**Background**

A consumer brand for nursery goods wants a Wi-Fi baby camera in the shape of a standing robot, to be made under contract. Parents put it on a shelf or chest of drawers, out of the child's reach. They watch and talk through a phone, and want something that suits a child's room.

**Goals**

- Give a 1080p picture by day and in a dark room, without a lamp that would wake the child.
- Carry sound both ways.
- Record to a microSD card (15 x 11 x 1 mm) that a parent changes without tools.
- Turn the view through 355° at 25°/s, and nod it through 45° at 15°/s.
- Let the robot's arms be posed by hand and stay there. The legs need not move.
- Show no screws from the front.
- Stay upright on a surface that slopes by 8°.

**Constraints**

- Size with the arms hanging: at most 220 mm high, 130 mm wide and 100 mm deep. Mass: at most 360 g, for freight and for a fall from the shelf.
- Supply: the brand's 5 V charger with a micro USB B plug. Average draw at most 5 W.
- Rough handling: 50 N pressed down on the head, 0.6 N·m of twist by hand about either axis of the view, and a sideways pull of 30 N at a hand.
- Use: indoors, dry, 0 to 40 °C, switched on day and night.
- Standards: IEC 62368-1 for the equipment, IEC 62471 for its lamps.
- Volume: 60,000 a year. This is a cheap product, and after safety, cost decides.
- The maker is a general contract manufacturer of small electrical goods, with electronics assembly, presswork, plastics moulding, a toolroom, turning, painting, printing, welding and packing. Local suppliers cover motors, optics, cables, fasteners, rubber and castings.

## Design

**What the handling loads become**

1. A 50 N press on the head puts about 25 N on each side of the tilt axis, then 50 N on the neck. A 30 N pull at the fist acts 58.1 mm below the shoulder: 30 x 58.1 = 1.74 N·m. The hand's 0.6 N·m is far above what a small motor gives, so stops must carry it.

**Where the moving view goes**

2. The whole head turns and nods: an 85 mm ball on a thin neck. A camera moving inside a fixed head would need a clear band nearly all round, which spoils the face and reflects the night lamps into the lens.

3. The main board sits in the head. Only two power wires and the pan motor's five then cross the neck. With the board in the chest, tilt motor, speaker, microphone, lamps and filter would send 15 wires up, plus the image sensor's fast lines.

4. Seven wires and a limited turn need no slip ring. They lie in a loose coil under the turntable, 113 mm long. The pan winds it from 1.75 to 2.75 turns, so its radius goes from 113/(2π x 1.75) = 10.3 mm to 6.5 mm, in a room from 4.1 to 12.8 mm. A cable tie at each end keeps the twist off the plugs.

**Reaching 355° with a stop that survives a hand**

5. Two fixed lugs would have to share the missing 5°, which is 0.8 mm each at 18 mm radius. Lugs 20° wide would leave only 320°. So the neck's lug drags a floating acetal ring, which moves 17.5° each way before its key meets the shelf: 2 x (160 + 17.5) = 355°. The stop force is 0.6/0.018 = 33 N, on lugs about 6 mm wide.

6. Tilt is 20° up and 25° down, since the camera looks down from a shelf. A rib in the rear shell stops the upward nod with 0.6/0.031 = 19 N. The end of the neck slot stops the downward one.

**Two cheap motors, and what each must carry**

7. Both axes use the 24BYJ48 geared stepper, directly coupled: 25 mN·m rated, 49 mN·m peak. Pan friction is about 0.15 kg x 9.81 x 0.3 x 13.7 mm = 6 mN·m, plus the coil. For tilt, a head of about 100 g may be 25 mm out of balance before it needs 25 mN·m. The motor's clutch slips at 0.06 to 0.12 N·m when a hand turns the head. There is no encoder; each axis homes on its stop.

8. The pan motor hangs under an ABS shelf 2.8 mm thick. The neck's flange rests on a collar of that shelf and lies under a rib of the torso, so the gearbox carries neither weight nor pull. Under 50 N the shelf sees about 25 N x 12 mm over a section of 28.8 x 2.8 mm, or 8 MPa.

9. The tilt motor lies crosswise in the head. Driving tilt from the chest would take a rod through the 10 mm neck and a swivel for the pan. The shaft's flats sit between two jaws of the front head shell with 0.06 mm of play, about 0.9° each way. An acetal pivot carries the other side. The motor's own bearing does take its 25 N here, which saves a bearing.

**Arms that hold a pose**

10. Each shoulder is an acetal peg with a 9.5 mm journal in a split seat of the torso. An O-ring of 1 mm cord, squeezed into 0.8 mm, gives the friction. The elbow repeats this with a journal of the ABS upper arm. A bare plastic friction fit would depend on moulding tolerance and wear.

11. The journal sees 1.74 N·m on a 9.5 mm section with a 4.8 mm bore: 22 MPa. The peg's flat tongue in the arm is the weaker place, at about 31 MPa. The journal's seat spans only 6 mm, so the torso takes nearly 300 N there. Ribbed boxes have to carry that, with almost no margin.

**Standing up**

12. Each foot holds a steel plate of 26 x 38 x 3 mm, 23 g. With the centre of mass taken at 100 mm, on the neck's axis, the pads' rear edge 20.5 mm behind the axis gives atan(20.5/100) = 11.6°. Without the plates the centre would rise to about 117 mm, and longer feet would look wrong on the figure. Thicker steel would eat into the mass limit.

**Seeing in the dark, on 5 V**

13. Six infrared LEDs at 850 nm ring the lens behind a smoked polycarbonate visor. They glow faintly red, so it has to be tried whether that wakes a child; if it does, 940 nm LEDs must replace them, for which the image sensor is less sensitive. Three strings through 47 Ω take (5 − 3)/47 = 43 mA each. A black TPE baffle presses against the visor and keeps lamp light from lens and light sensor.

14. The micro USB inlet is in the lower back. A resettable fuse there holds 1.1 A and opens by 1.95 A, below the 2 A of lead and plugs, but slightly above the 1.8 A of the USB socket. A lasting fault just below 1.95 A would warm the socket by (1.95/1.8)² = 1.17 times its rated 30 °C, or 35 °C. In a room at 40 °C that makes 75 °C, and such sockets usually bear 85 °C. That leaves out the torso's own heat, and a cold fuse opens later still. Before release, either socket, lead and plugs must be rated above the fuse's highest opening current between 0 and 40 °C, or a fuse be found that opens below 1.8 A even when cold and still holds 0.93 A when warm. An aluminium plate of 14 x 14 mm spreads the processor's 0.6 W.

**Making it**

- At 60,000 a year, injection moulding suits nearly every shaped piece. ABS serves for shells, brackets and limbs, acetal for pegs, pivot and stop ring.
- Walls are 2 mm in the head, 1.8 mm in the torso and nominally 1.5 mm in the limbs. Ribs and bosses lie along the draw.
- Torso, head and arms split front to back, so all ten outer screws enter from behind. Legs split down the middle and are glued.
- Soft white TPE plugs close the six screw wells in head and arms. Open wells would show their screws whenever the head or a forearm turns or an arm is raised. The wells are 4.7 mm wide at the head's skin and 4.4 mm in the arms, so the plugs take two small mouldings. Each is about 0.2 mm wider than its well and hollow from within, so that it gives. The head's plug has a slanted face that follows the ball.
- The long screw bosses are cored, so that they leave no lump behind the skin.
- Foot weights and heat spreader are blanked, the antenna is stamped and bent, the sole pads are die cut.
- Bought: steppers, lens and holder with switched infrared filter, speaker, microphone, processor, connectors, O-rings, ties and screws.

**Putting it together**

1. Build and focus the camera board; lock the lens with varnish.
2. Fit visor, microphone, lamp board and camera board into the front head shell, and the speaker into the rear one.
3. Screw the pan motor to its shelf and lay on the stop ring. Pass the power and pan leads plug first through shelf and neck, tie them, wind the coil, and join neck and shaft.
4. Screw tilt motor, bracket and pivot to the neck. Plug in the tilt motor, lay shaft and pivot in the head's forks, plug in the other leads, close the head, and press in its two screw plugs.
5. Close the arms, press two screw plugs into each, and close the legs. Lay arms and legs with the head unit in the front torso, held in a nest.
6. Plug in the USB board and close the back; the shelf enters its flared slots first and guides the rest.

Ten screws open head, torso and arms for repair. The plugs over six of them hold by their squeeze alone, so a needle pricked into the face pulls them out again. Visor and legs stay glued.

**Check against the brief**

| Target | Verdict |
|---|---|
| 220 x 130 x 100 mm | Met: 199.5 high, 116 wide, at most 89 deep with the head turned |
| 360 g | Estimated at 306 g; to be weighed, and dropped from shelf height |
| 355° and 45° | Met by geometry |
| 25 and 15°/s | To be tested with the wires' drag |
| 8° slope | 11.6° estimated with the weight on the neck's axis, less with the arms swung back or the head's weight turned to the rear; the worst pose has to be worked out from weighed parts, then tested |
| Micro USB B plug | Met: socket in the lower back |
| 5 W average | 0.93 A with both motors running, 4.7 W, estimated; speech peaks reach 1.3 A; to be tested |
| 50 N on the head | To be tested. The idle pivot is estimated to reach acetal's lasting-load stress near 60 N. The motor's maker has to confirm 25 N on its bearing |
| 0.6 N·m twist | To be tested at both ends of each axis |
| 30 N at a hand | To be tested. The rear torso is estimated to reach ABS's lasting-load stress at 31 N, so there is almost no margin: its shoulder boxes need thicker walls or a longer journal seat |
| Arms hold a pose | To be tested for friction and wear |
| No screws in front | Met: all ten outer screws enter from behind, and plugs close the six wells that a turned head or forearm, or a raised arm, brings to the front. The plugs' grip has to be tested |
| Card without tools | To be tested: a fingertip or nail must push the card about 2 mm below the skin, in a dish 6 mm wide |
| Picture, night view, sound, recording | Missed so far: processor and image sensor are not chosen. Both have to be picked and the board laid out again for them, before all four can be tested. The model has only a stand-in for the processor, and no image sensor, card socket, infrared LEDs, light sensor or fuse |
| 0 to 40 °C, day and night, both standards | Missed so far: the fuse can pass more than USB socket, lead and plugs are rated for, so either they or the fuse must be changed. Then to be tested, above all the socket's heat in a lasting fault, and the fuse when warm, as it then holds less than 1.1 A |
| Low cost | Not costed: parts, moulds and assembly have to be priced before release |

design.py (build123d, millimetres) builds the pieces and their assembly, and ends with product, the parts list, where each made piece names the folder of its shop programs. Its other words: bodies: what moves as one, the first standing still; joins: how the copies of a body hold; joints: a tree, each at 0 in the pose drawn; holds_by: the pair that keeps a setting, or hand, or load; stops: copies that meet at the end of a range; followers: pushed along until they touch; cables: drawn only; order: each copy with the way it comes from, and how far; show: about six seconds of the product at work; pushed: stays until it is moved on; in_place: wound, tied or threaded where it sits; yearly: how many are made in a year; spec: the ratings, loads, sizes and flows of such a product; drives: what moves each axis; tools: tool points with their payload. Part 1 of 3:

FILE: design.py
"""Robot-shaped Wi-Fi baby camera. Its back is toward -y, its right hand at +x."""
import math
from bisect import bisect
from functools import cache
from itertools import accumulate

from build123d import *


# ---------------------------------------------------------------- mouldings in general
WALL = 1.8  # torso
THIN = 1.5  # limbs and inner parts
RIB = 1.2  # at a rib's free edge
SKIN_DRAFT = 1.5
DRAFT = 0.6  # ribs, bosses and cores
LINE_W, LINE_DEEP = 0.9, 0.45  # panel lines are V grooves
WELL_D, WELL_BOSS_D = 4.4, 7  # screw wells
SEAT = 2.8  # from the seam to a screw's head
SPIGOT = 1.2  # a screw boss enters the other half by this
BOSS_D, PILOT_D, CLEAR_D = 4.4, 1.6, 2.2  # for 2 mm tapping screws
COUNTERBORE = 8  # the long screws of head and torso grip beyond this, so that a stepped pin cores their bosses down to the wall
BOSS_FLOOR = 0.8  # what stays of a wall under a cored boss, as a share of it
PIN_D, PIN_L = 2, 2  # locating pins
LEAD_IN = 0.5  # at the mouth of a seat or slot
PLAY = 0.1  # between mouldings that stand still
SECTIONS = 16  # of a sculpted shell, from its seam to its crown

# ---------------------------------------------------------------- axes
CHEST_TOP = 113
HEAD_Z = 157
SHOULDER = (37, 0, 96.5)
ELBOW = (43.7, 0, 73.3)
ARM_SPLAY = 7  # the elbow's axis from plumb
LEG_X = 20.5  # the seam of each leg
PAN_TRAVEL = 355
TILT_UP, TILT_DOWN = 20, 25  # from level; the head stands at TILT_UP
SWING = (-154, 146)  # of each shoulder, back and forward, until the arm meets the head

# ---------------------------------------------------------------- torso; outlines are corners (x, z, radius)
CHEST = [(23.5, CHEST_TOP, 10), (32.6, 107.7, 4), (33.7, 101, 15), (33.7, 87.5, 10), (29.2, 80.6, 12), (27.9, 74, 30), (26.6, 65.2, 2.5), (11, 60.4, 45)]
CHEST_DEEP = {-1: 22, 1: 20.5}  # back and belly
BREAST = [(22, 110.5, 9), (30.5, 104, 6), (30.5, 92, 8), (18, 83, 14)]
BREAST_DEEP = 24.5
WAIST = [(9, 69, 30), (25.4, 73.5, 2), (25.4, 59, 2), (9, 54, 30)]
WAIST_DEEP = 17.5
PELVIS = [(11, 59.6, 45), (27.4, 64.2, 1.2), (28.5, 58.2, 1.2), (21, 55.4, 30), (10, 50.6, 12), (5.4, 44.4, 1.5)]
PELVIS_DEEP = 19.5
BELT_SAG = 4.5  # the waist is lower by this at the middle than at the hips
TORSO_SCREWS = [(s * x, z) for x, z in ((21.1, 108), (17.5, 71)) for s in (1, -1)]
SIDE_LINE = [(29.4, 109.3), (29.4, 103.5), (30.9, 102), (30.9, 90.3), (29.4, 88.7), (29.4, 82.5)]
BACK_LINES = [[(12.2, 112.7), (12.2, 110.8), (5.3, 106.8), (4.7, 86.3), (9.8, 81.3), (8.6, 63.2)], SIDE_LINE]
FRONT_LINES = [[(12.5, 112.7), (12.5, 111), (5.5, 106), (5, 90)], [(5, 84.5), (10.3, 80.5), (10.3, 70), (9, 64.5)], [(20, 83.5), (15.5, 77), (12, 76.5)],
               [(17.5, 73.5), (12, 72.5)], [(20.5, 69.5), (14.5, 68.5)], [(5.8, 56.5), (12, 57.1), (19, 58.7), (25.5, 60.8)], SIDE_LINE]
USB_Z, USB_W, USB_H = 73.5, 8.6, 3
USB_BOARD, USB_BOARD_Y, USB_SCREW_X = [(11.5, 3.5, 1.5), (11.5, -8.5, 1.5)], -14.6, 8.5  # its face toward the back
DIAMOND_Z = 75.5
DIAMOND = [(3, 5.5, 2), (5, 2.3, 4), (9.3, -0.6, 1.5), (3, -5.5, 2)]
DIAMOND_Y, DIAMOND_T = 19.3, 1.8  # its seat and thickness
DIAMOND_PEG_X = 3.5
BUCKLE_Z, BUCKLE_D, BUCKLE_Y = 59.4, 9, 21.5
SOCKET_D, SOCKET_X = 16, 34  # ring round each shoulder
SOCKET_STEP_D, SOCKET_STEP_X = 19.6, 33  # and the step under it
SOCKET_SEAT_X, SOCKET_POCKET = 26.8, (28.5, 30.4)  # inner face of the box that carries the journal, and the hollow between its two bearings
HIP_RIB_Z, HIP_HEAD_T = 59.6, 2.4  # underside and thickness of the leg's head

# ---------------------------------------------------------------- arms, about shoulder and elbow; the right one
BALL_D = 11.6
JOURNAL_D, PEG_FLANGE_D, PEG_FLANGE_T, PEG_BORE_D = 9.5, 12.5, 2.4, 4.6
CORD, GLAND, GLAND_L = 1, 0.8, 1.15  # an O-ring round each journal gives the friction: its cord, and the depth and length of its room
TANG_T, TANG_W = 2.2, 7
TANG_ROOT_T, TANG_ROOT_W, TANG_ROOT_L = 3.8, 8.4, 9  # where it leaves the ball, it is thicker, and wider toward the outside
PEG_END = SOCKET_SEAT_X - 2 * PLAY - PEG_FLANGE_T - SHOULDER[0]
UPPER_ARM = [(4.2, 4.2, 1.2), (9, -1, 10), (13.9, -12.5, 25), (14.1, -20.2, 2), (-1.2, -22, 2.5), (-2.7, -13, 20), (-2.7, -5.8, 1.5)]
UPPER_ARM_DEEP = 9
SEAT_RIM = 17  # the arm ends round the ball on a land at this angle, in place of a feather edge
UPPER_SCREW = (5.3, -12.2)
BRACE_T = 1
STUD_D, STUD_AT = 4.6, (14.4, -13.6)
COLLAR_D, ELBOW_D, ELBOW_HEAD_D, ELBOW_HEAD_T, ELBOW_SEAT = 12.8, 9.5, 12, 2.6, 2.9  # collar, and what the forearm hides
FOREARM = [(10.4, 1.28, 1.5), (11.3, -9.5, 30), (10.9, -23.8, 6), (8.7, -29.2, 1.2), (2, -27.3, 9), (-7.2, -30.2, 1.8), (-9.4, -4.2, 3), (-7.6, -0.93, 1.5)]
FOREARM_DEEP = 10.5
ARMOUR = 0.7  # cuff, outer plate and ribs stand out by this
SLEEVE_EDGE = [(-8.9, -5), (-2.5, -5.3), (0, -6.4), (2, -8.8), (2.9, -13), (3.3, -26.4)]  # the armour lies above and outside it
SLEEVE_RIBS, SLEEVE_RIB_W, SLEEVE_RIB_ARC = (-14.6, -20), 3.2, 74  # heights, width, and degrees from the inner seam
FORE_SCREW = (2.1, -10.1)
FORE_PIN = (-3.6, -15.5)
ARM_PLUG = (4.5, 3.4, 1.4)  # soft plug over each screw: width at its inner end, length, thickness of its face
UPPER_PLUG_Y, FORE_PLUG_Y = 8.6, 9.5  # that face lies so far behind the seam, just under the skin
FIST = [(8.2, -29.3, 0.8), (7, -34.9, 2), (4.2, -36.6, 2), (-2.8, -36, 3), (-6.6, -33.3, 1.5), (-6.4, -30.3, 0.8), (2, -27.5, 9)]
FINGER_W = 3.6
THUMB_AT, THUMB_L, THUMB_W, THUMB_ANGLE, THUMB_Y = (-4.6, -26), 10.4, 4.2, 25, (-1, 9)
WRIST_X, WRIST_W, WRIST_TOP = 1.6, 9, -19.6
TRIM = [(11.4, -9.8), (12.6, -10.2), (13.2, -16), (12.6, -24), (10, -29.6), (8.9, -29.2), (11, -23.8)]
TRIM_W, TRIM_BOSS_D, TRIM_BOSS_AT = 6.5, 8.4, (14.3, -20.3)
TRIM_TAB, TRIM_TAB_Z = (1.6, 5), -15

# ---------------------------------------------------------------- legs, about the seam; the right one
# rows: z at the back, z at the front, back y, front y, (inner, outer) width, (inner, outer) fall from the seam
PAD_T = 1
SOLE_ROWS = [(PAD_T, PAD_T, -21.3, 33.8, (16.4, 18.4), (-0.2, -0.2)), (2.4, 2.4, -22.5, 35, (17.5, 19.5), (-0.2, -0.2)), (9, 10, -22.5, 35, (17.6, 19.6), (0.2, 0.2)),
             (11.9, 13.5, -20.2, 34, (17.2, 18.8), (0.2, 0.2))]
TOE_ROWS = [SOLE_ROWS[-1], (12.7, 16.6, -18.7, 31, (16.6, 17.8), (0.2, 0.2)),
            (13.3, 18.6, -17.2, 26, (15.6, 16.2), (0.2, 0.2)), (13.8, 19.4, -14.6, 19, (12.4, 12.6), (0.2, 0.2))]
SHIN_ROWS = [(11.5, 15, -15.8, 16.2, (13.4, 14), (0, 0)), (17.3, 21.3, -15.4, 15.8, (13, 13.5), (-0.3, -0.3)), (19.5, 22.8, -16.5, 17, (14.1, 14.6), (0, 0)),
             (37.3, 37.6, -13, 14.5, (11, 12.6), (0.2, 0.2)), (41.8, 41.8, -9, 9, (8.2, 8.2), (0.2, 0.2))]
KNEE_ROWS = [(40.5, 40.5, -7.6, 7.6, (7.2, 7.2), (0, 0)), (44, 44, -7.6, 7.6, (7.2, 7.2), (0, 0))]
KNEECAP_ROWS = [(37.5, 37.5, 4, 12, (3.8, 3.8), (0, 0)), (43, 43, 4, 10.6, (3.6, 3.6), (0, 0))]
THIGH_ROWS = [(42.4, 42.4, -9.2, 8.6, (9.6, 8.3), (-0.2, -0.2)), (43.4, 46, -10.2, 10.8, (10.5, 9.3), (-0.2, -0.2)),
              (52.6, 52.6, -9.6, 10, (10.4, 7.2), (5.2, 0.2)), (54.3, 54.3, -8, 8.4, (8.4, 5.8), (4.4, 0.2))]
HIP_IN, HIP_OUT, HIP_Y, HIP_HEAD_Y = 8.2, 2, 5.5, 8.4  # the peg that enters the pelvis
HIP_HEAD_R = 0.9  # its head's round ends find the way between the ribs
LEG_ROOM_ROWS = [(2.6, 2.6, -20.8, 33.3, (15.8, 17.8), (-0.2, -0.2)), (8.5, 10, -20.9, 33.3, (16, 18), (0.2, 0.2)), (11, 15, -18.6, 30, (15.3, 16.5), (0.2, 0.2)),
                 (12, 17.4, -14.2, 22, (12.2, 12.6), (0.2, 0.2)), (13, 18.2, -14, 14.4, (11.6, 12.2), (0.2, 0.2)), (20, 23, -14, 14.4, (11.7, 12.2), (0.2, 0.2)),
                 (36.6, 36.8, -11.6, 13, (9.6, 11.2), (0.2, 0.2)), (40.4, 40.4, -7, 7, (6.4, 6.4), (0.2, 0.2))]
THIGH_ROOM_ROWS = [(39, 39, -6, 6, (5.6, 5.6), (0, 0)), (43.7, 43.9, -6, 6, (5.6, 5.6), (-0.2, -0.2)), (44.6, 46.4, -8.6, 9.2, (8.9, 7.6), (-0.2, -0.2)),
                   (52.4, 52.4, -8, 8.4, (8.6, 5.7), (4.6, 0.2))]
LEG_PINS = [(-15.6, 7.2), (28, 10.5), (-9.4, 33.5), (10.6, 33.5), (0, 49)]  # y, z
ANKLE_AT, ANKLE_LEAN, ANKLE_BOSS_D = (16.2, 0, 19.4), 10, 14
ANKLE_TRIM_D, ANKLE_TRIM_T = 13.4, 1.8
ANKLE_PEG_D = 3
WEIGHT, WEIGHT_AT = (26, 38, 3, 5), (0, 6, 3.6)  # steel that keeps the heavy head upright: width, length, thickness, corner radius
WEIGHT_RIBS = (-6, 18)  # y of the ribs that hold it
PAD, PAD_AT = (32, 53, 13), (1, 6, 0)  # width, length, corner radius

# ---------------------------------------------------------------- geared stepper 24BYJ48
CAN_D, CAN_H, CAN_OFFSET = 24, 19, 6.5
EAR_PITCH, EAR_W, EAR_T, EAR_HOLE_D = 31, 7, 0.8, 4.2
SHAFT_D, SHAFT_L, FLATS, FLATS_L = 5, 10, 3, 6
SHAFT_BOSS_D, SHAFT_BOSS_H = 8, 1.5
COVER_W, COVER_OUT = 14.2, 17
MOTOR_BOSS_D, MOTOR_PILOT_D = 5.8, 2.2  # for 2.9 mm tapping screws
EAR_SPIGOT = 0.6  # each boss enters its ear by this

# ---------------------------------------------------------------- neck, about the middle of the chest's top
DRUM_D = 29
DRUM_H, FLANGE_D = 8.8, 34
DECK_T = 2.5  # the turntable has no ribs, so that the wires lie in a smooth room
RUN = 0.25  # radial play of the drum
STOP_R, LUG_ARC = 19, 20  # tip and angle of the pan stop's two lugs
RING_FLOAT = LUG_ARC - (360 - PAN_TRAVEL) / 2  # the neck drags the stop ring this far each way
RING_BORE_D, RING_T = 29, 1.2
POST_W, POST_R = 10, 3
POST_Y, POST_DEEP, POST_H = -5.5, 17, 35
WIRE_WAY, WIRE_WAY_Y = (6.4, 8.4, 1.5), -8.1  # the post's rear hollow at its narrowest: the pan motor's plug, 8 x 2.7, goes straight through
SCREW_WAY, SCREW_WAY_Y = (6.4, 3.6, 1), -0.5  # its front hollow
POST_SCREWS = [(SCREW_WAY_Y, z) for z in (-21, -28.5)]  # y, z from the tilt axis
PRONG, PRONG_Y, PRONG_H = (3, 1), -13.15, 6  # for a cable tie, on the post and under the shelf
TIE_BUNDLE, TIE_W, TIE_T, TIE_HEAD = 4.6, 2.5, 1, (5, 4.7, 3.6)  # cable ties 2.5 x 100, which keep the twist of the pan from plugs and motor
COIL_TURNS, COIL_R, COIL_Z, COIL_PITCH, LANE = 2.25, 8, 102.8, 2.9, 0.95  # the wires' loose coil round the hub at mid travel, and each lead's distance from its middle
HUB_D, HUB_BOTTOM = 8, -13.6
SHELF_Z, SHELF_T = 98.4, 2.8
SHELF = [(11, 19, 2), (19.7, 15.5, 1), (19.7, 12, 0), (23, 12, 1)]  # a quarter
GUIDE_X = 20.6  # ribs that hold the shelf
PAN_MOTOR_Z = 94.9
NECK_SEAT = CHEST_TOP - DRUM_H - THIN - SHELF_Z - SHELF_T  # height of the collar that carries the neck
WIRE_WINDOW, WIRE_WINDOW_X, SHELF_PRONG_X = (5, 9, 1.5), -8.8, -12  # in the shelf, clear of the motor's can
CHEEK_X, CHEEK_T, CHEEK_BOTTOM = 4.6, 2.2, -32  # plates of bracket and pivot
CRADLE_R, CRADLE_L = CAN_D / 2 + PLAY + THIN, 18  # round the tilt motor's can; it also braces the long bosses
STRUT_Z = 8  # the strut that ties them together above the axis
TILT_MOTOR_X = CHEEK_X + CHEEK_T + PLAY + CAN_H
FORK_X, FORK_T, FORK_W = TILT_MOTOR_X + SHAFT_L - FLATS_L + 0.3, 2.4, 16
JAW_T, JAW_PLAY = 2, 0.06  # two jaws run from the right fork to the shell's wall and lip, and grip the whole length of the motor's flats
BRACKET_CORE_X = TILT_MOTOR_X - EAR_T - 7.5  # floor of the motor's screw holes
PIVOT_SHOULDER, PIVOT_END = FORK_X - 0.2, FORK_X + FORK_T + 1

# ---------------------------------------------------------------- head, about its centre, the lens along +y
HEAD_R, HEAD_WALL = 42.5, 2
LIP_R, LIP_T, LIP_L = 41, 1.3, 2.4
CATCH, CATCH_X, CATCH_W = 0.5, 12, 7
SLOT_W, SLOT_BACK, SLOT_FRONT = 11, 28.6, 20.7
HEAD_SCREWS = [(s * 19.5, -26) for s in (1, -1)]
HEAD_PLUG = (4.8, 20.5, 24)  # soft plug over each: width at its inner end, and how far behind the seam that end and the floor of its hollow lie
GRILLE_D = 1.6
GRILLE = [(2.1, 3, 30), (4.8, 12, 0), (7.6, 12, 0), (9.3, 12, 14), (11.1, 12, 26)]  # radius, holes, first angle
VISOR_GAP, VISOR_T, VISOR_HALF, EAR_R = 0.1, 1.7, 31, 7.5
TAB_X, TAB_Z, TAB_W, TAB_T, TAB_L = 25, 8, 5, 1.3, 3.6
WINDOW_D = 35
SCOOP_W, SCOOP_Y, SCOOP_SHIFT = 32, 9.5, (0, 3, -1.8)
CARD_X, CARD_SLOT = 4.3, (16, 2.2)
CARD_SOCKET, CARD_MOUTH_Z = (14.75, 14.5, 1.85), 36.6  # push-push, just under the slot: a card latches 1.6 out of its mouth, and is pushed to 0.7
DISH_L, DISH_R, DISH_Z = 6, 3.2, 37.2  # the dish for a fingertip at the slot's middle: half its length, its radius and its floor
RESET_X, RESET_D = -10.3, 1.8
BOARD_Y, BOARD_T = 14, 1.2  # rear face of the main board
BOARD = [(13, 34.2, 1), (26, 21, 2), (26, -18, 2)]
BOARD_SCREWS = [(s * 21.5, z) for z in (17.5, -13.5) for s in (1, -1)]
BOARD_PINS, BOARD_POST_D = [(s * 16, -15.5) for s in (1, -1)], 3  # they locate the board
SMALL_BOARD_T = 1
IR_Y, IR_D, IR_BORE_D, IR_SCREW_X, IR_EAR_W = 29, 36, 18, 20.6, 6.4  # infrared board
LAMP_R, SENSOR_AT = 13.5, (0, -13)  # on it: the circle of the LEDs, and the light sensor
MIC_Z, MIC_Y, MIC_BOOT_D, MIC_BOOT_H, MIC_PORT_D = -27, 27, 5.4, 2.6, 1.2
SPEAKER_Y, SPEAKER_D, SPEAKER_H = -37, 28, 5
SPEAKER_RIM, SPEAKER_RIM_H, SPEAKER_TRAY, SPEAKER_FLOOR, SPEAKER_CUP = 2, 0.6, 2.6, 22, 13.5
TILT_STOP_Z = -24  # the rib that meets bracket and pivot when the head looks up
TILT_STOP_Y = (POST_Y - POST_DEEP / 2 - RIB - 0.3 + TILT_STOP_Z * math.sin(math.radians(TILT_UP))) / math.cos(math.radians(TILT_UP))

# ---------------------------------------------------------------- on the boards, in their own x and y (the lens side is up)
HOLDER_W, HOLDER_H, HOLDER_TOP, HOLDER_PITCH = 17, 7, 14, 20
FILTER, FILTER_Z = (9.5, 8.5, 0.4), 4.5
LENS_THREAD_D, LENS_D, LENS_REAR, LENS_L = 12, 14, 8.1, 17  # M12 x 0.5 board lens
BAFFLE_BORE_D, SLEEVE_BORE_D, BAFFLE_WALL = 14.3, 5.5, 1.3  # soft tubes round the lens barrel and round the light sensor
BAFFLE_FOOT_D, BAFFLE_SPIGOT, BAFFLE_SQUEEZE = 20.2, 0.8, 0.3  # it stands in the infrared board's bore, and the visor presses on its rims
CHIP_AT, CHIP_W, CHIP_H = (12, 2), 10, 0.9
SPREADER_W, SPREADER_T, SPREADER_R = 14, 1, 1.5
ANTENNA_Y, ANTENNA_SPAN, ANTENNA_W, ANTENNA_H, ANTENNA_T = -15.6, 18, 3.2, 3.5, 0.3
ANTENNA_TAB, ANTENNA_TAB_L, ANTENNA_HOLE_D, ANTENNA_PILOT_D = 1.1, 1.7, 1.3, 1.5
# wire-to-board connectors, by pitch (1.25: PicoBlade, 1 A; 2: JST PH, 2 A): length beyond the end pins, depth, height of the socket, height with the plug in
SERIES, PLUG_GRIP = {1.25: (3, 3.2, 4.2, 5.8), 2: (3.9, 4.5, 6, 8)}, 0.04
USB_SHELL, USB_SHELL_H = (7.5, 2.45), 6.6
# connector: board, (poles, pitch), x, y, angle; each stands on its board's underside, which faces the hand that plugs it
SUPPLY, PAIR, FOUR, FIVE = (2, 2), (2, 1.25), (4, 1.25), (5, 1.25)
CONNECTORS = {"power": ("main", SUPPLY, 9.5, 19.4, 0), "pan": ("main", FIVE, 9.5, 14, 0), "tilt": ("main", FIVE, -11.5, 12.6, 0), "speaker": ("main", PAIR, 15.5, 24.6, 0),
              "lamps": ("main", FOUR, 23, 8.2, 90), "filter": ("main", PAIR, 23, 1.2, 90), "microphone": ("main", PAIR, 23, -5.5, 90),
              "ring": ("infrared", FOUR, 0, LAMP_R, 0), "inlet": ("usb", SUPPLY, 0, -5.6, 0)}


# ================================================================ shaping tools
def slope(degrees):
    return math.tan(math.radians(degrees))


def both(half):
    """A symmetric outline from the corners of its right half."""
    return half + [(-x, *rest) for x, *rest in reversed(half)]


def contour(corners, inset=0):
    """A closed wire in XY through corners (x, y, radius), moved inward by inset."""
    face = Face(Wire.make_polygon([c[:2] for c in corners]))
    for x, y, radius in corners:
        if radius:
            face = face.fillet_2d(radius, [face.vertices().sort_by_distance((x, y, 0))[0]])
    wire = Face(face.outer_wire()).outer_wire()
    return wire.offset_2d(-inset) if inset else wire


def prism(wire, y0, y1):
    """An outline drawn as (x, z), run from y0 to y1."""
    return Solid.extrude(Plane.XZ.offset(-y0) * Face(wire), (0, y1 - y0, 0))


def pillow(corners, depth, full, pole, inset=0, sag=(0, 0), slant=(0, 0), count=64):
    """Half a body: its outline in XZ shrinks toward the pole as it rises to y = depth. full: how square it is along x and z (2 is an ellipse).
    sag and slant: the bow and the rise, from middle to side, of its lower and upper edge, which all sections keep."""
    wire = contour(corners, inset + 1).offset_2d(1) if inset > 0.5 else contour(corners, inset)
    points, box = wire.positions([k / count for k in range(count)]), wire.bounding_box()
    depth -= math.copysign(inset, depth)
    reach = (min(box.max.X - pole[0], pole[0] - box.min.X), min(box.max.Y - pole[1], pole[1] - box.min.Y))
    shrink = lambda t: [(1 - (0.995 * t) ** n) ** (1 / n) * (1 - t * abs(depth) * slope(SKIN_DRAFT) / max(r, 6)) for n, r in zip(full, reach)]
    heights = [math.sin(k * math.pi / 1200) ** 0.8 for k in range(601)]
    profile = [(t * depth, shrink(t)[0] * box.size.X / 2, shrink(t)[1] * box.size.Y / 2) for t in heights]
    run = [0, *accumulate(map(math.dist, profile, profile[1:]))]
    sections = []
    for k in range(SECTIONS):
        t = heights[bisect(run, run[-1] * k / (SECTIONS - 1) + 1e-6) - 1]
        fx, fz = shrink(t)
        ring = []
        for p in points:
            u, v = (p.X - pole[0]) / reach[0], (p.Y - box.min.Y) / box.size.Y
            bow, rise = (sag[0] + (sag[1] - sag[0]) * v) * u * u, (slant[0] + (slant[1] - slant[0]) * v) * u
            ring.append((pole[0] + (p.X - pole[0]) * fx, t * depth, pole[1] + (p.Y - bow - rise - pole[1]) * fz + bow * fx * fx + rise * fx))
        sections.append(Wire([Edge.make_spline(ring, periodic=True, parameters=list(range(count + 1)))]))
    return Solid.make_loft(sections)


def stack(rows, side, grow=0, ruled=True, full=3.3):
    """The inner (side -1) or outer (1) half of a leg's body, lofted through rows of D-shaped sections that lean in from the seam."""
    sections = []
    for k, (z0, z1, y0, y1, widths, falls) in enumerate(rows):
        width, fall, half = widths[side > 0] + grow, falls[side > 0], (y1 - y0) / 2 + grow
        lift = grow * ((k == len(rows) - 1) - (k == 0))
        points = []
        for step in range(17):
            a = math.pi * step / 16
            reach = (abs(math.cos(a)) ** full + abs(math.sin(a)) ** full) ** (-1 / full)
            u, v = reach * math.sin(a), -reach * math.cos(a)
            v *= 1 - u * width * slope(SKIN_DRAFT) / half
            points.append(Vector(side * width * u, (y0 + y1) / 2 + half * v, (z0 + z1) / 2 + (z1 - z0) / 2 * v - fall * u + lift))
        sections.append(Wire([Edge.make_spline(points, parameters=list(range(17))), Edge.make_line(points[-1], points[0])]))
    return Solid.make_loft(sections, ruled)


def taper(d, start, end, draft=DRAFT):
    """A round boss or core pin, d across at start, that widens toward end by its draft."""
    way = Vector(end) - Vector(start)
    plane = Plane(start, z_dir=way)
    if not draft:
        return Solid.make_cylinder(d / 2, way.length, plane)
    return Solid.make_cone(d / 2, d / 2 + way.length * slope(draft), way.length, plane)


def blade(u, v, start, end, draft=DRAFT, radius=0):
    """A rib or core blade along one main axis, u by v at start (in the order x, y, z), that widens toward end by its draft."""
    way = Vector(end) - Vector(start)
    x_dir = (0, 1, 0) if abs(way.X) > 1e-6 else (1, 0, 0)
    sections = []
    for at, more in ((start, 0), (end, way.length * slope(draft))):
        corners = [(sx * (u / 2 + more), sy * (v / 2 + more), radius and radius + more) for sx, sy in ((1, 1), (-1, 1), (-1, -1), (1, -1))]
        sections.append(Plane(at, x_dir=x_dir, z_dir=way) * contour(corners))
    return Solid.make_loft(sections, True)


def passage(x, y, rows):
    """An upright hollow through rows of (z, width along x, width along y, corner radius)."""
    return Solid.make_loft([Pos(x, y, z) * contour([(sx * u / 2, sy * v / 2, r) for sx, sy in ((1, 1), (-1, 1), (-1, -1), (1, -1))]) for z, u, v, r in rows], True)


def turned(profile, plane):
    """A body of revolution from (radius, height) points, about the plane's z."""
    return plane * Solid.revolve(Face(Wire.make_polygon([(r, 0, h) for r, h in profile])), 360, Axis.Z)


def beyond(side, axis=(0, 1, 0), at=(0, 0, 0), size=400):
    """All that lies on one side of a plane."""
    return Plane(at, z_dir=Vector(axis) * side) * Solid.make_box(size, size, size / 2, Plane((-size / 2, -size / 2, 0)))


def pilot(d, mouth, floor):
    """The hole for a tapping screw or a pin: d across where that grips, with its draft."""
    return taper(d + 0.08, mouth, floor, -DRAFT)


def screw_boss(x, z, side, depth):
    """What stands round a screw that enters from behind: the well's wall in a rear half, the boss in a front half."""
    return taper(BOSS_D if side > 0 else WELL_BOSS_D, (x, 0, z), (x, side * depth, z))


def screw_spigot(x, z):
    return turned([(0, SPIGOT), (BOSS_D / 2 - 0.3, SPIGOT), (BOSS_D / 2, SPIGOT - 0.3), (BOSS_D / 2, 0), (0, 0)], Plane((x, 0, z), z_dir=(0, -1, 0)))


def screw_bore(x, z, side, depth, free=0):
    """The pilot hole of a front half, to that depth, behind a counterbore as deep as free; the well, clearance hole and spigot seat of a rear half."""
    if side > 0:
        r, start = PILOT_D / 2 + 0.04, free or 0.4 - SPIGOT
        mouth = [(CLEAR_D / 2 + (free + SPIGOT) * slope(DRAFT), -SPIGOT)] if free else []
        return turned([(0, -SPIGOT), *mouth, (CLEAR_D / 2, start - 0.4), (r, start), (r - (depth - start) * slope(DRAFT), depth), (0, depth)], Plane((x, 0, z), z_dir=(0, 1, 0)))
    seat, well = BOSS_D / 2 + PLAY, WELL_D / 2 - 0.1
    return turned([(0, 0), (seat + 0.3, 0), (seat, 0.3), (seat, SPIGOT), (CLEAR_D / 2, SPIGOT), (CLEAR_D / 2, SEAT), (well, SEAT),
                   (well + depth * slope(DRAFT), depth), (0, depth)], Plane((x, 0, z), z_dir=(0, -1, 0)))


def pin(at, way, d=PIN_D, length=PIN_L):
    """A locating pin with its lead-in."""
    return turned([(0, 0), (d / 2, 0), (d / 2, length - 0.3), (d / 2 - 0.3, length), (0, length)], Plane(at, z_dir=way))


def skin_at(body, start, way):
    """Where a line from start meets a body, and the normal there."""
    return min(body.find_intersection_points(Axis(start, way)), key=lambda hit: (hit[0] - Vector(start)).length)


def cored(body, x, z, wall):
    """How far a boss of a front half is cored, so that it leaves no lump behind the skin."""
    at, normal = skin_at(body, (x, 50, z), (0, -1, 0))
    return at.Y - (BOSS_FLOOR * wall + PILOT_D / 2 * math.hypot(normal.X, normal.Z)) / normal.Y


def along_skin(spots, sections, side):
    """A bar or groove that follows (point, normal) spots on a half shell, with a section of (across, out) at each, which leans toward the draw."""
    wires = []
    for k, ((at, normal), section) in enumerate(zip(spots, sections)):
        ways = [(b[0] - a[0]).normalized() for a, b in zip(spots[max(k - 1, 0):k + 1], spots[max(k, 1):k + 2])]
        way = sum(ways, Vector()).normalized()
        across = normal.cross(way).normalized() / way.dot(ways[0])
        out = (normal + Vector(0, side * abs(normal.Y), 0)) / (1 + normal.Y ** 2)
        wires.append(Wire.make_polygon([at + across * u + out * h for u, h in section]))
    return Solid.make_loft(wires, True)


def groove(body, line, side, width=LINE_W, deep=LINE_DEEP):
    """A V groove along a line of (x, z) points on a half body."""
    spots = [skin_at(body, (x, side * 40, z), (0, -side, 0)) for x, z in line]
    k = 0
    while k < len(spots) - 1:
        (a, m), (b, n) = spots[k:k + 2]
        middle = skin_at(body, (a + b) / 2 + (m + n) * 3, -(m + n)) if (b - a).length > 1.4 else None
        if middle and (middle[0] - (a + b) / 2).length > deep / 5:
            spots.insert(k + 1, middle)
        else:
            k += 1
    first, last = [(a + (a - b).normalized() * 0.9 + m * (deep + 0.1), m) for (a, m), (b, _) in (spots[:2], spots[:-3:-1])]  # it runs out at both ends
    return along_skin([first, *spots, last], [[(0, -deep), (width, deep), (-width, deep)]] * (len(spots) + 2), side)


def mirrored(piece):
    """The left-hand piece to a right-hand one."""
    with BuildPart() as left:
        add(piece)
        mirror(about=Plane.YZ, mode=Mode.REPLACE)
    return left.part


# ================================================================ torso
@cache
def torso_body(side, inset=0):
    """Chest, waist and pelvis of the rear (side -1) or front (1) half, solid."""
    with BuildPart() as body:
        add(pillow(both(CHEST), side * CHEST_DEEP[side], (2.8, 6), (0, 92), inset, (BELT_SAG + 1, 0), count=80))
        add(pillow(both(WAIST), side * WAIST_DEEP, (2.7, 12), (0, 59.5), inset, (BELT_SAG, BELT_SAG), count=48))
        add(pillow(both(PELVIS), side * PELVIS_DEEP, (2.7, 4), (0, 56.5), inset, (0, BELT_SAG + 1), count=80))
        if side > 0:
            add(pillow(both(BREAST), BREAST_DEEP, (2.6, 2.6), (0, 97), inset, count=40))
    return body.part


def journal_seat(d, length, plane):
    """A split seat that reaches down from the plane, with room for an O-ring at its mouth. It is eased at the seam, where it would nip the ring."""
    seat = turned([(0, 2), (d / 2 + GLAND, 2), (d / 2 + GLAND, -GLAND_L), (d / 2 + PLAY, -GLAND_L), (d / 2 + PLAY, -length), (0, -length)], plane)
    for r, end in ((d / 2 + GLAND, -GLAND_L), (d / 2 + PLAY, -length)):
        eased = both([(r - 0.9, 2.4, 0), (r + 0.3, 0, 0), (r - 0.9, -2.4, 0)])
        seat = seat.fuse(Solid.extrude(plane.offset(2) * Face(contour(eased)), plane.z_dir * (end - 2)))
    return seat


def flared(half, deep, lead):
    """The outline of a slot that the two halves form together, half wide and deep to each side, with a lead-in at the seam."""
    return Face(contour(both([(half - deep * slope(0.5), deep, 0), (half, 3 * lead, 0), (half + lead, 0, 0), (half, -3 * lead, 0), (half - deep * slope(0.5), -deep, 0)])))


def torso_openings():
    """The seats that the two halves form together: neck, shoulders and hips."""
    seats = [taper(DRUM_D + 2 * RUN, (0, 0, CHEST_TOP - DRUM_H - 0.5), (0, 0, CHEST_TOP + 3), 0)]
    for s in (1, -1):
        seats.append(journal_seat(JOURNAL_D, SOCKET_X - SOCKET_SEAT_X + 1, Plane((s * (SOCKET_X - PLAY), 0, SHOULDER[2]), x_dir=(0, 0, 1), z_dir=(s, 0, 0))))
        hip = Pos(s * (LEG_X + (HIP_OUT - HIP_IN) / 2), 0, 46) * flared((HIP_IN + HIP_OUT) / 2 + 1.5 * PLAY, HIP_Y + PLAY, LEAD_IN)
        seats.append(Solid.extrude(hip, (0, 0, HIP_RIB_Z + 1 - 46)))
    return seats


@cache
def make_torso(side):
    far = side * 26
    with BuildPart() as room:
        add(torso_body(side, WALL))
        if side > 0:  # hollow behind the buckle
            add(taper(BUCKLE_D - 2 * THIN, (0, BUCKLE_Y - WALL, BUCKLE_Z), (0, 12, BUCKLE_Z), 2))
        ribs = [screw_boss(x, z, side, abs(far)) for x, z in TORSO_SCREWS]
        z = CHEST_TOP - DRUM_H + 0.55 + RIB / 2
        ribs.append(blade(2 * GUIDE_X, RIB, (0, 0, z), (0, far, z)))  # lower neck bearing, over the flange
        for s in (1, -1):
            z = SHELF_Z + SHELF_T
            ribs.append(blade(RIB, 11.6, (s * GUIDE_X, 0, z), (s * GUIDE_X, far, z)))  # shelf guide
            x, middle, z = s * (SOCKET_SEAT_X + 5), s * sum(SOCKET_POCKET) / 2, SHOULDER[2]
            pocket = blade(SOCKET_POCKET[1] - SOCKET_POCKET[0], SOCKET_D + 0.6 - 2 * RIB, (middle, 0, z), (middle, far, z), -DRAFT)
            ribs.append(blade(10, SOCKET_D + 0.6, (x, 0, z), (x, far, z)) - pocket)  # shoulder box
            for z in (HIP_RIB_Z - PLAY - RIB / 2, HIP_RIB_Z + HIP_HEAD_T + PLAY + RIB / 2):  # under and over the leg's head
                ribs.append(blade(20, RIB, (s * (LEG_X - 1), 0, z), (s * (LEG_X - 1), far, z), 0.5))
            if side < 0:
                ribs.append(taper(BOSS_D, (s * USB_SCREW_X, USB_BOARD_Y, USB_Z), (s * USB_SCREW_X, far, USB_Z)))
        if side > 0:  # behind the diamond
            ribs.append(prism(contour(both(DIAMOND), -THIN), DIAMOND_Y - THIN, far).moved(Pos(0, 0, DIAMOND_Z)))
        add(ribs, mode=Mode.SUBTRACT)
    lines = [groove(torso_body(side), line, side) for line in (FRONT_LINES if side > 0 else BACK_LINES)]
    with BuildPart() as torso:
        add(torso_body(side))
        add(lines + [line.mirror(Plane.YZ) for line in lines], mode=Mode.SUBTRACT)
        for s in (1, -1):
            for d, x in ((SOCKET_D, SOCKET_X), (SOCKET_STEP_D, SOCKET_STEP_X)):
                ring = turned([(0, -2.5), (d / 2, -2.5), (d / 2 - 0.3, -0.25), (0, 0)], Plane((s * x, 0, SHOULDER[2]), z_dir=(s, 0, 0)))
                add(ring & beyond(side))
        if side > 0:
            r = BUCKLE_D / 2
            add(turned([(0, -6), (r + 0.3, -6), (r, -0.5), (r - 0.5, 0), (r - 1.1, 0), (r - 1.4, -0.5), (r - 2.4, 0), (0, 0.3)], Plane((0, BUCKLE_Y, BUCKLE_Z), z_dir=(0, 1, 0))))
        add(room.part, mode=Mode.SUBTRACT)
        add(torso_openings(), mode=Mode.SUBTRACT)
        z = SHELF_Z + SHELF_T / 2
        slot = flared(SHELF_T / 2 + 1.3 * PLAY, SHELF[-1][1] + PLAY, 2 * LEAD_IN)  # the shelf enters first, and so pilots the rear half
        add([Solid.extrude(Plane((s * (GUIDE_X - 2), 0, z), x_dir=(0, 0, 1), z_dir=(s, 0, 0)) * slot, (s * 4, 0, 0)) for s in (1, -1)], mode=Mode.SUBTRACT)
        if side > 0:
            add([screw_spigot(x, z) for x, z in TORSO_SCREWS])
            add([screw_bore(x, z, side, cored(torso_body(side), x, z, WALL), COUNTERBORE) for x, z in TORSO_SCREWS], mode=Mode.SUBTRACT)
            add(prism(contour(both(DIAMOND), -PLAY), DIAMOND_Y, far).moved(Pos(0, 0, DIAMOND_Z)), mode=Mode.SUBTRACT)
            add([taper(PIN_D + 2 * PLAY, (s * DIAMOND_PEG_X, 15, DIAMOND_Z), (s * DIAMOND_PEG_X, far, DIAMOND_Z), 0) for s in (1, -1)], mode=Mode.SUBTRACT)
        else:
            add([screw_bore(x, z, side, abs(far)) for x, z in TORSO_SCREWS], mode=Mode.SUBTRACT)
            add([pilot(PILOT_D, (s * USB_SCREW_X, USB_BOARD_Y, USB_Z), (s * USB_SCREW_X, USB_BOARD_Y - 5, USB_Z)) for s in (1, -1)], mode=Mode.SUBTRACT)
            mouth = both([(USB_W / 2, USB_H / 2, 0.4), (USB_W / 2, -0.3, 0.6), (USB_W / 2 - 1.1, -USB_H / 2, 0.6)])  # for a micro USB type B plug
            add(prism(contour(mouth), USB_BOARD_Y, far).moved(Pos(0, 0, USB_Z)), mode=Mode.SUBTRACT)
    return torso.part


def make_rear_torso():
    return make_torso(-1)


def make_front_torso():
    return make_torso(1)


def make_diamond():
    with BuildPart() as diamond:
        add(pillow(both(DIAMOND), DIAMOND_T, (12, 10), (0, 0), count=40))
        add([pin((s * DIAMOND_PEG_X, 0, 0), (0, -1, 0)) for s in (1, -1)])
    return diamond.part


# ================================================================ arms
ELBOW_PLANE = Plane(Vector(ELBOW) - Vector(SHOULDER)).rotated((0, -ARM_SPLAY, 0))  # in the upper arm
FOREARM_TOP = Plane.XY.rotated((0, -ARM_SPLAY, 0))


def tang(more=0):
    """The flat tongue from the ball to the eye round the upper arm's screw."""
    angle = math.degrees(math.atan2(UPPER_SCREW[1], UPPER_SCREW[0]))
    with BuildPart() as tongue:
        with BuildSketch(Plane.XZ):
            with Locations((UPPER_SCREW[0] / 2, UPPER_SCREW[1] / 2)):
                Rectangle(math.hypot(*UPPER_SCREW), TANG_W + 2 * more, rotation=angle)
            with Locations(UPPER_SCREW):
                Circle(WELL_BOSS_D / 2 + 0.2 + more)
        extrude(amount=TANG_T / 2 + more / 4, both=True)
        with BuildSketch(Plane.XZ):
            with Locations(Rotation(0, 0, angle) * Pos(0, -TANG_W / 2 - more)):
                Rectangle(TANG_ROOT_L + more, TANG_ROOT_W + 2 * more, align=Align.MIN)
        extrude(amount=TANG_ROOT_T / 2 + more / 4, both=True)
    return tongue.part


def shoulder_ball(more=0):
    with BuildPart() as ball:
        with BuildSketch():
            with BuildLine():
                r, back = BALL_D / 2 + more, SOCKET_X + PLAY - SHOULDER[0] - 4 * more
                RadiusArc((0, r), (r, 0), r)
                Polyline((r, 0), (back, 0), (back, r), (0, r))
            make_face()
        revolve(axis=Axis.X)
    return ball.part


def shoulder_peg_core():
    return taper(PEG_BORE_D, (2.5, 0, 0), (PEG_END - 4, 0, 0))


@cache
def make_shoulder_peg():
    with BuildPart() as peg:
        add(shoulder_ball())
        add(tang())
        r, rim, face = JOURNAL_D / 2, PEG_FLANGE_D / 2, PEG_END + PEG_FLANGE_T
        add(turned([(0, PEG_END), (rim, PEG_END + 0.1), (rim, face - LEAD_IN), (rim - LEAD_IN, face - 0.05), (r, face), (r, 0), (0, 0)], Plane.YZ))
        add(shoulder_peg_core(), mode=Mode.SUBTRACT)
        add(taper(BOSS_D + 2 * PLAY, (UPPER_SCREW[0], -3, UPPER_SCREW[1]), (UPPER_SCREW[0], 3, UPPER_SCREW[1]), 0), mode=Mode.SUBTRACT)
    return peg.part


def elbow_peg(inset=0):
    """Collar, journal and head on which the forearm turns."""
    collar, journal, head = COLLAR_D / 2 - inset, ELBOW_D / 2 - inset, ELBOW_HEAD_D / 2 - inset
    end = inset - ELBOW_SEAT - ELBOW_HEAD_T
    if inset:
        return turned([(0, 6), (collar, 6), (collar, 0.2 + inset), (journal, 0.1 + inset), (journal, end), (0, end - 0.1)], ELBOW_PLANE)
    return turned([(0, 4.5), (collar, 4.5), (collar, 0.25), (journal, 0.15), (journal, -ELBOW_SEAT - 0.1), (head, -ELBOW_SEAT - 0.2), (head, end), (0, end - 0.2)], ELBOW_PLANE)


@cache
def upper_arm_body(side, inset=0):
    with BuildPart() as body:
        add(pillow(UPPER_ARM, side * UPPER_ARM_DEEP, (2.5, 3.6), (5.4, -13), inset, slant=(1.1, 0), count=48))
        add(elbow_peg(inset) & beyond(side))
    return body.part


@cache
def make_upper_arm(side):
    far = side * 12
    with BuildPart() as room:
        add(upper_arm_body(side, THIN))
        add(shoulder_ball(RIB), mode=Mode.SUBTRACT)
        add(taper(BALL_D + 2 * RIB, (0, 0, 0), (0, far, 0)), mode=Mode.SUBTRACT)  # the ball's seat
        add(screw_boss(*UPPER_SCREW, side, abs(far)), mode=Mode.SUBTRACT)
        x, z = UPPER_SCREW
        add(blade(30, BRACE_T, (x, 0, z), (x, far, z), 0.5), mode=Mode.SUBTRACT)  # it braces the boss, on which the tang's eye pries, against both walls
    with BuildPart() as arm:
        add(upper_arm_body(side))
        add(turned([(0, -2), (STUD_D / 2, -2), (STUD_D / 2, -0.4), (STUD_D / 2 - 0.5, -0.1), (0, 0)],
                   Plane((STUD_AT[0], 0, STUD_AT[1]), z_dir=(1, 0, slope(ARM_SPLAY)))) & beyond(side))
        add(room.part, mode=Mode.SUBTRACT)
        add([shoulder_ball(PLAY), tang(PLAY)], mode=Mode.SUBTRACT)
        add(beyond(1, (-slope(SEAT_RIM), 0, 1)), mode=Mode.SUBTRACT)
        if side > 0:  # the boss passes through the tang's eye
            add(taper(BOSS_D, (UPPER_SCREW[0], 2, UPPER_SCREW[1]), (UPPER_SCREW[0], 0, UPPER_SCREW[1]), 0))
            add(screw_spigot(*UPPER_SCREW))
        add(screw_bore(*UPPER_SCREW, side, 7 if side > 0 else abs(far)), mode=Mode.SUBTRACT)
    return arm.part


def make_right_upper_arm_rear():
    return make_upper_arm(-1)


def make_right_upper_arm_front():
    return make_upper_arm(1)


def make_left_upper_arm_rear():
    return mirrored(make_upper_arm(-1))


def make_left_upper_arm_front():
    return mirrored(make_upper_arm(1))


@cache
def forearm_body(side, inset=0):
    return pillow(FOREARM, side * FOREARM_DEEP, (2.8, 8), (1.4, -13), inset, (-4, 0), (0.4, 1.3), 72)


def thumb(more=0):
    with BuildPart() as bar:
        with BuildSketch(Plane.XZ.offset(-THUMB_Y[0] + more)):
            with Locations(THUMB_AT):
                RectangleRounded(THUMB_L + 2 * more, THUMB_W + 2 * more, 1 + more, rotation=THUMB_ANGLE)
        extrude(amount=THUMB_Y[0] - THUMB_Y[1] - 20 * more, taper=0 if more else DRAFT)
        if not more:
            fillet(bar.edges().group_by(Axis.Y)[-1], 0.8)
    return bar.part


def wrist(more=0):
    """The square neck of the fist, with draft both ways from the seam."""
    half, deep = WRIST_W / 2 + more, WRIST_W / 2 + more
    lean = deep * slope(1)
    corners = [(half, 0), (half - lean, deep), (lean - half, deep), (-half, 0), (lean - half, -deep), (half - lean, -deep)]
    return Solid.extrude(Face(Wire.make_polygon([(WRIST_X + x, y, -31) for x, y in corners])), (0, 0, 31 + WRIST_TOP + more))


def sleeve_rib(z, side):
    """One of the two bars that run from the inner seam round the sleeve."""
    angles = [math.radians(a) for a in (0.5, *(SLEEVE_RIB_ARC * k / 7 for k in range(1, 7)), SLEEVE_RIB_ARC - 4, SLEEVE_RIB_ARC)]
    ways = [Vector(math.cos(a), -side * math.sin(a), 0) for a in angles]
    spots = [skin_at(forearm_body(side, ARMOUR), Vector(FORE_SCREW[0] - 0.7, 0, z - a / 2) - way * 20, way) for a, way in zip(angles, ways)]
    spots[0] = (spots[0][0] - Vector(0, side * 0.6, 0), spots[0][1])
    widths = [SLEEVE_RIB_W / 2] * 7 + [SLEEVE_RIB_W / 2.4, SLEEVE_RIB_W / 5]
    return along_skin(spots, [[(w + 0.35, -0.5), (w - 0.45, ARMOUR), (0.45 - w, ARMOUR), (-w - 0.35, -0.5)] for w in widths], side)


def forearm_openings():
    """Elbow seat, wrist, thumb notch and the slot for the trim's tab."""
    return [journal_seat(ELBOW_D, ELBOW_SEAT + 0.5, FOREARM_TOP), wrist(PLAY),
            thumb(2 * PLAY).fuse(thumb(2 * PLAY).moved(Pos(0.6, 0, -2.8))), blade(*[size + 2 * PLAY for size in TRIM_TAB], (8, 0, TRIM_TAB_Z), (14, 0, TRIM_TAB_Z), 0)]


@cache
def make_forearm(side):
    far = side * 13
    with BuildPart() as sleeve:
        add(prism(contour([(x, z, 0) for x, z in [(-14, SLEEVE_EDGE[0][1]), *SLEEVE_EDGE[1:], (SLEEVE_EDGE[-1][0], -34), (-14, -34)]]), -far, far))
        add(forearm_body(side, ARMOUR), mode=Mode.SUBTRACT)
    with BuildPart() as room:
        add(forearm_body(side, ARMOUR + THIN))
        z = WRIST_TOP - THIN - PLAY - RIB / 2
        add([screw_boss(*FORE_SCREW, side, abs(far)), blade(30, RIB, (0, 0, z), (0, far, z)),  # rib under the fist's head
             FOREARM_TOP * blade(30, 2 * (ELBOW_SEAT + PLAY), (0, 0, 0), (0, far, 0)),  # the elbow's seat
             taper(PIN_D + 2, (FORE_PIN[0], 0, FORE_PIN[1]), (FORE_PIN[0], far, FORE_PIN[1]))], mode=Mode.SUBTRACT)
    with BuildPart() as arm:
        add(forearm_body(side))
        add(groove(forearm_body(side), SLEEVE_EDGE, side, 2.4, ARMOUR + 0.25), mode=Mode.SUBTRACT)  # bevel of the armour
        add(sleeve.part, mode=Mode.SUBTRACT)
        add([sleeve_rib(z, side) & beyond(side) for z in SLEEVE_RIBS])
        add(room.part, mode=Mode.SUBTRACT)
        add(forearm_openings(), mode=Mode.SUBTRACT)
        r, end = ELBOW_HEAD_D / 2 + 0.3, -ELBOW_SEAT - ELBOW_HEAD_T - LEAD_IN
        add(turned([(0, -ELBOW_SEAT), (r, -ELBOW_SEAT), (r, end), (0, end)], FOREARM_TOP), mode=Mode.SUBTRACT)
        if side > 0:
            add([screw_spigot(*FORE_SCREW), pin((FORE_PIN[0], 0, FORE_PIN[1]), (0, -1, 0))])
        else:
            add(pilot(PIN_D + PLAY, (FORE_PIN[0], 0, FORE_PIN[1]), (FORE_PIN[0], -6, FORE_PIN[1])), mode=Mode.SUBTRACT)
        add(screw_bore(*FORE_SCREW, side, 8 if side > 0 else abs(far)), mode=Mode.SUBTRACT)
    return arm.part


def make_right_forearm_rear():
    return make_forearm(-1)


def make_right_forearm_front():
    return make_forearm(1)


def make_left_forearm_rear():
    return mirrored(make_forearm(-1))


def make_left_forearm_front():
    return mirrored(make_forearm(1))


def fist_core():
    return blade(WRIST_W - 2 * THIN - 0.4, WRIST_W - 2 * THIN - 0.4, (WRIST_X, 0, -33.8), (WRIST_X, 0, WRIST_TOP + 4), radius=1)


@cache
def make_right_fist():
    with BuildPart() as fist:
        with BuildSketch(Plane.XZ):  # the middle fingers
            add(Face(contour(FIST)))
        extrude(amount=FINGER_W, both=True, taper=SKIN_DRAFT)
        for side in (1, -1):  # and the shorter ones beside them
            add(pillow(FIST, side * (2 * FINGER_W + 0.4), (7, 6), (1, -31.5), 0.4, (-2, -2), count=40))
        add([wrist(), thumb()])
        for side in (1, -1):  # head of the wrist
            z = WRIST_TOP - THIN / 2
            add(blade(WRIST_W + 2, THIN - 0.1, (WRIST_X, side * (WRIST_W / 2 + 1), z), (WRIST_X, 0, z), 0.5))
        add(fist_core(), mode=Mode.SUBTRACT)
    return fist.part


def make_left_fist():
    return mirrored(make_right_fist())

def behind_trim(reach=80):
    """All that lies behind the trim's back."""
    top, *_, end, tip, bend = TRIM
    back = [(top[0], reach), top, bend, tip, end, (end[0], -reach), (-reach, -reach), (-reach, reach)]
    return prism(contour([(x, z, 0) for x, z in back]), -reach, reach)


@cache
def make_forearm_trim():
    with BuildPart() as trim:
        with BuildSketch(Plane.XZ):
            Polygon(*TRIM, align=None)
        extrude(amount=TRIM_W / 2, both=True)
        r, (x, z) = TRIM_BOSS_D / 2, TRIM_BOSS_AT
        add(turned([(0, -4), (r, -4), (r - 0.1, -0.5), (r - 0.6, 0), (r - 1.3, 0), (r - 1.6, -0.4), (0, -0.4)], Plane((x, 0, z), z_dir=(1, 0, 0))))
        add(behind_trim(), mode=Mode.SUBTRACT)
        add(blade(*TRIM_TAB, (12, 0, TRIM_TAB_Z), (8.6, 0, TRIM_TAB_Z), -1))
    return trim.part


def make_arm_screw_plug():
    """Its outer face is at z = 0. It is hollow from within, so that it gives."""
    d, length, face = ARM_PLUG
    with BuildPart() as plug:
        add(taper(d, (0, 0, -length), (0, 0, 0)))
        add(taper(2, (0, 0, -face), (0, 0, -length - 1)), mode=Mode.SUBTRACT)
    return plug.part


# ================================================================ legs
ANKLE_PLANE = Plane(ANKLE_AT, x_dir=(0, 1, 0), z_dir=(1, 0, slope(ANKLE_LEAN)))


def hip_peg(side, inset=0):
    tip = side * ((HIP_OUT if side > 0 else HIP_IN) - inset)
    top = HIP_RIB_Z + 0.3 if side < 0 and not inset else HIP_RIB_Z + HIP_HEAD_T - (inset or PLAY / 2)
    return blade(2 * (HIP_Y - inset - 0.1), top - 48, (tip, 0, (top + 48) / 2), (0, 0, (top + 48) / 2))


@cache
def leg_room(side, grow=0):
    with BuildPart() as room:
        add([stack(LEG_ROOM_ROWS, side, grow), stack(THIGH_ROOM_ROWS, side, grow)])
        if side < 0:
            add(hip_peg(side, THIN - grow))
    return room.part


@cache
def make_leg(side):
    far = side * 22
    with BuildPart() as room:
        add(leg_room(side))
        ribs = [taper(PIN_D + (2.2 if side > 0 else 0.6), (0, y, z), (far, y, z)) for y, z in LEG_PINS]
        for y in WEIGHT_RIBS:  # cross ribs that hold the weight
            ribs.append(blade(RIB, 8.4, (0, y, 4.2), (far, y, 4.2)))
        for s in (1, -1):  # and its end stops
            y = WEIGHT_AT[1] + s * (WEIGHT[1] / 2 + 0.45 + RIB / 2)
            ribs.append(blade(RIB, 5.2, (0, y, 2.6), (far, y, 2.6)))
        add(ribs, mode=Mode.SUBTRACT)
    with BuildPart() as leg:
        add(stack(SOLE_ROWS, side))
        add(stack(TOE_ROWS, side, ruled=False))
        for rows in (SHIN_ROWS, KNEE_ROWS, KNEECAP_ROWS, THIGH_ROWS):
            add(stack(rows, side, full=6 if rows is KNEECAP_ROWS else 3.3))
        add(hip_peg(side))
        if side < 0:
            z = HIP_RIB_Z + HIP_HEAD_T / 2
            add(blade(2 * HIP_HEAD_Y, HIP_HEAD_T - 0.15, (-HIP_IN, 0, z), (0, 0, z), 0.5, HIP_HEAD_R))
        else:
            x, _, z = ANKLE_AT
            outside = beyond(1, ANKLE_PLANE.z_dir, ANKLE_AT)
            add(taper(ANKLE_BOSS_D, (x + 3, 0, z), (x - 5, 0, z), 2) - outside)
            add(taper(ANKLE_TRIM_D + 2 * PLAY, (x - 2, 0, z), (x + 6, 0, z), 1) & outside, mode=Mode.SUBTRACT)  # the trim sinks into the foot
        add(room.part, mode=Mode.SUBTRACT)
        z = WEIGHT_AT[2] + WEIGHT[2] / 2 + 0.15
        add([blade(4, WEIGHT[2] + 0.3, (side * (WEIGHT[0] / 2 + 2 * PLAY), y, z), (0, y, z), 0.5) for y in WEIGHT_RIBS], mode=Mode.SUBTRACT)
        if side > 0:
            walls = [skin_at(leg_room(side), (far, y, z), (-1, 0, 0))[0].X for y, z in LEG_PINS]
            add([pilot(PIN_D + PLAY, (0, y, z), (x - 0.8, y, z)) for x, (y, z) in zip(walls, LEG_PINS)], mode=Mode.SUBTRACT)
            add(taper(ANKLE_PEG_D + 2 * PLAY, (9, 0, ANKLE_AT[2]), (far, 0, ANKLE_AT[2]), 0), mode=Mode.SUBTRACT)
        else:
            add([pin((0, y, z), (1, 0, 0)) for y, z in LEG_PINS])
    return leg.part


def make_right_leg_inner():
    return make_leg(-1)


def make_right_leg_outer():
    return make_leg(1)


def make_left_leg_inner():
    return mirrored(make_leg(-1))


def make_left_leg_outer():
    return mirrored(make_leg(1))


@cache
def make_ankle_trim():
    with BuildPart() as trim:
        with BuildSketch(Plane.XY.rotated((0, -ANKLE_LEAN, 0))):
            with BuildLine():
                r = ANKLE_TRIM_D / 2
                Polyline((ANKLE_TRIM_T, 0), (0.05, 0), (0.05, r), (1.1, r - 0.25))
                TangentArc((ANKLE_TRIM_T, 0), (1.1, r - 0.25), tangent=(0, 1))
            make_face()
        revolve(axis=Axis((0, 0, 0), ANKLE_PLANE.z_dir))
        add(pin((0.6, 0, 0), (-1, 0, 0), ANKLE_PEG_D, 4))
    return trim.part


def make_foot_weight():
    with BuildPart() as weight:
        with BuildSketch():
            RectangleRounded(*WEIGHT[:2], WEIGHT[3])
        extrude(amount=WEIGHT[2])
    return weight.part


def make_sole_pad():
    with BuildPart() as pad:
        with BuildSketch():
            RectangleRounded(*PAD)
        extrude(amount=PAD_T)
    return pad.part


# ================================================================ head
def ball(radius, side=0, centre=(0, 0, 0)):
    """A sphere about the lens axis, or its rear (side -1) or front (1) half."""
    return Solid.make_sphere(radius, Plane(centre, x_dir=(0, 0, -1), z_dir=(0, side or 1, 0)), 0 if side else -90, 90)


def neck_slot(side):
    z = -HEAD_R + 2
    return blade(SLOT_W - 0.2, 26, (0, SLOT_FRONT if side > 0 else -SLOT_BACK, z), (0, -side * 4, z), 0.5)


def catches(more=0):
    """The two beads on the lip at the top of the head."""
    r = LIP_R
    bead = turned([(r - 0.3, 1 - more), (r + more, 1 - more), (r + CATCH + more, 1.35), (r + more, LIP_L + more), (r - 0.3, LIP_L + more)], Plane((0, 0, 0), z_dir=(0, -1, 0)))
    return [bead & Solid.make_box(CATCH_W + 4 * more, 10, 20, Plane((s * CATCH_X - CATCH_W / 2 - 2 * more, -5, 30))) for s in (1, -1)]


@cache
def make_rear_head_shell():
    inner, far = HEAD_R - HEAD_WALL, -HEAD_R
    with BuildPart() as room:
        add(ball(inner, -1))
        add(taper(2 * LIP_R + 0.25, (0, 0, 0), (0, -LIP_L - 0.2, 0), -1))  # rebate for the lip
        ribs = [screw_boss(x, z, -1, HEAD_R) for x, z in HEAD_SCREWS]
        for s in (1, -1):  # these close the forks
            x = s * (FORK_X + FORK_T / 2)
            ribs.append(blade(RIB, 2 * SHAFT_D, (x, -SHAFT_D / 2 - RUN, 0), (x, far, 0), 0.5))
            ribs.append(blade(12, RIB, (x + s * 6, -SHAFT_D / 2 - 3, 0), (x + s * 6, far, 0), 0.5))
        ribs.append(blade(POST_W - 1, RIB, (0, TILT_STOP_Y, TILT_STOP_Z + RIB / 2), (0, far, TILT_STOP_Z + RIB / 2)))  # tilt stop
        ribs.append(blade(RIB, 4.4, (0, TILT_STOP_Y, TILT_STOP_Z + 3), (0, far, TILT_STOP_Z + 3)))  # and its web
        r = SPEAKER_D / 2 + PLAY
        ribs.append(turned([(r - 1.8, far), (r - 1.7, SPEAKER_Y), (r, SPEAKER_Y), (r, SPEAKER_Y + 2), (r + 0.3, SPEAKER_Y + 2.4), (r + RIB, SPEAKER_Y + 2.4), (r + RIB + 0.2, far)],
                           Plane((0, 0, 0), z_dir=(0, 1, 0))))
        add(ribs, mode=Mode.SUBTRACT)
    with BuildPart() as shell:
        add(ball(HEAD_R, -1))
        add(room.part, mode=Mode.SUBTRACT)
        add([neck_slot(-1), *catches(0.12)], mode=Mode.SUBTRACT)
        add([screw_bore(x, z, -1, HEAD_R) for x, z in HEAD_SCREWS], mode=Mode.SUBTRACT)
        with BuildSketch(Plane.XZ.offset(HEAD_R + 1)):
            for radius, count, first in GRILLE:
                with PolarLocations(radius, count, first):
                    Circle(GRILLE_D / 2)
        extrude(amount=-6, mode=Mode.SUBTRACT)
    return shell.part


def forehead_cores():
    """Card slot (for a microSD card, 15 x 11 x 1) and reset hole."""
    y = BOARD_Y - CARD_SOCKET[2] / 2
    return [blade(*CARD_SLOT, (CARD_X, y, 34), (CARD_X, y, HEAD_R + 4), radius=0.5), taper(RESET_D, (RESET_X, y, 34), (RESET_X, y, HEAD_R + 4))]
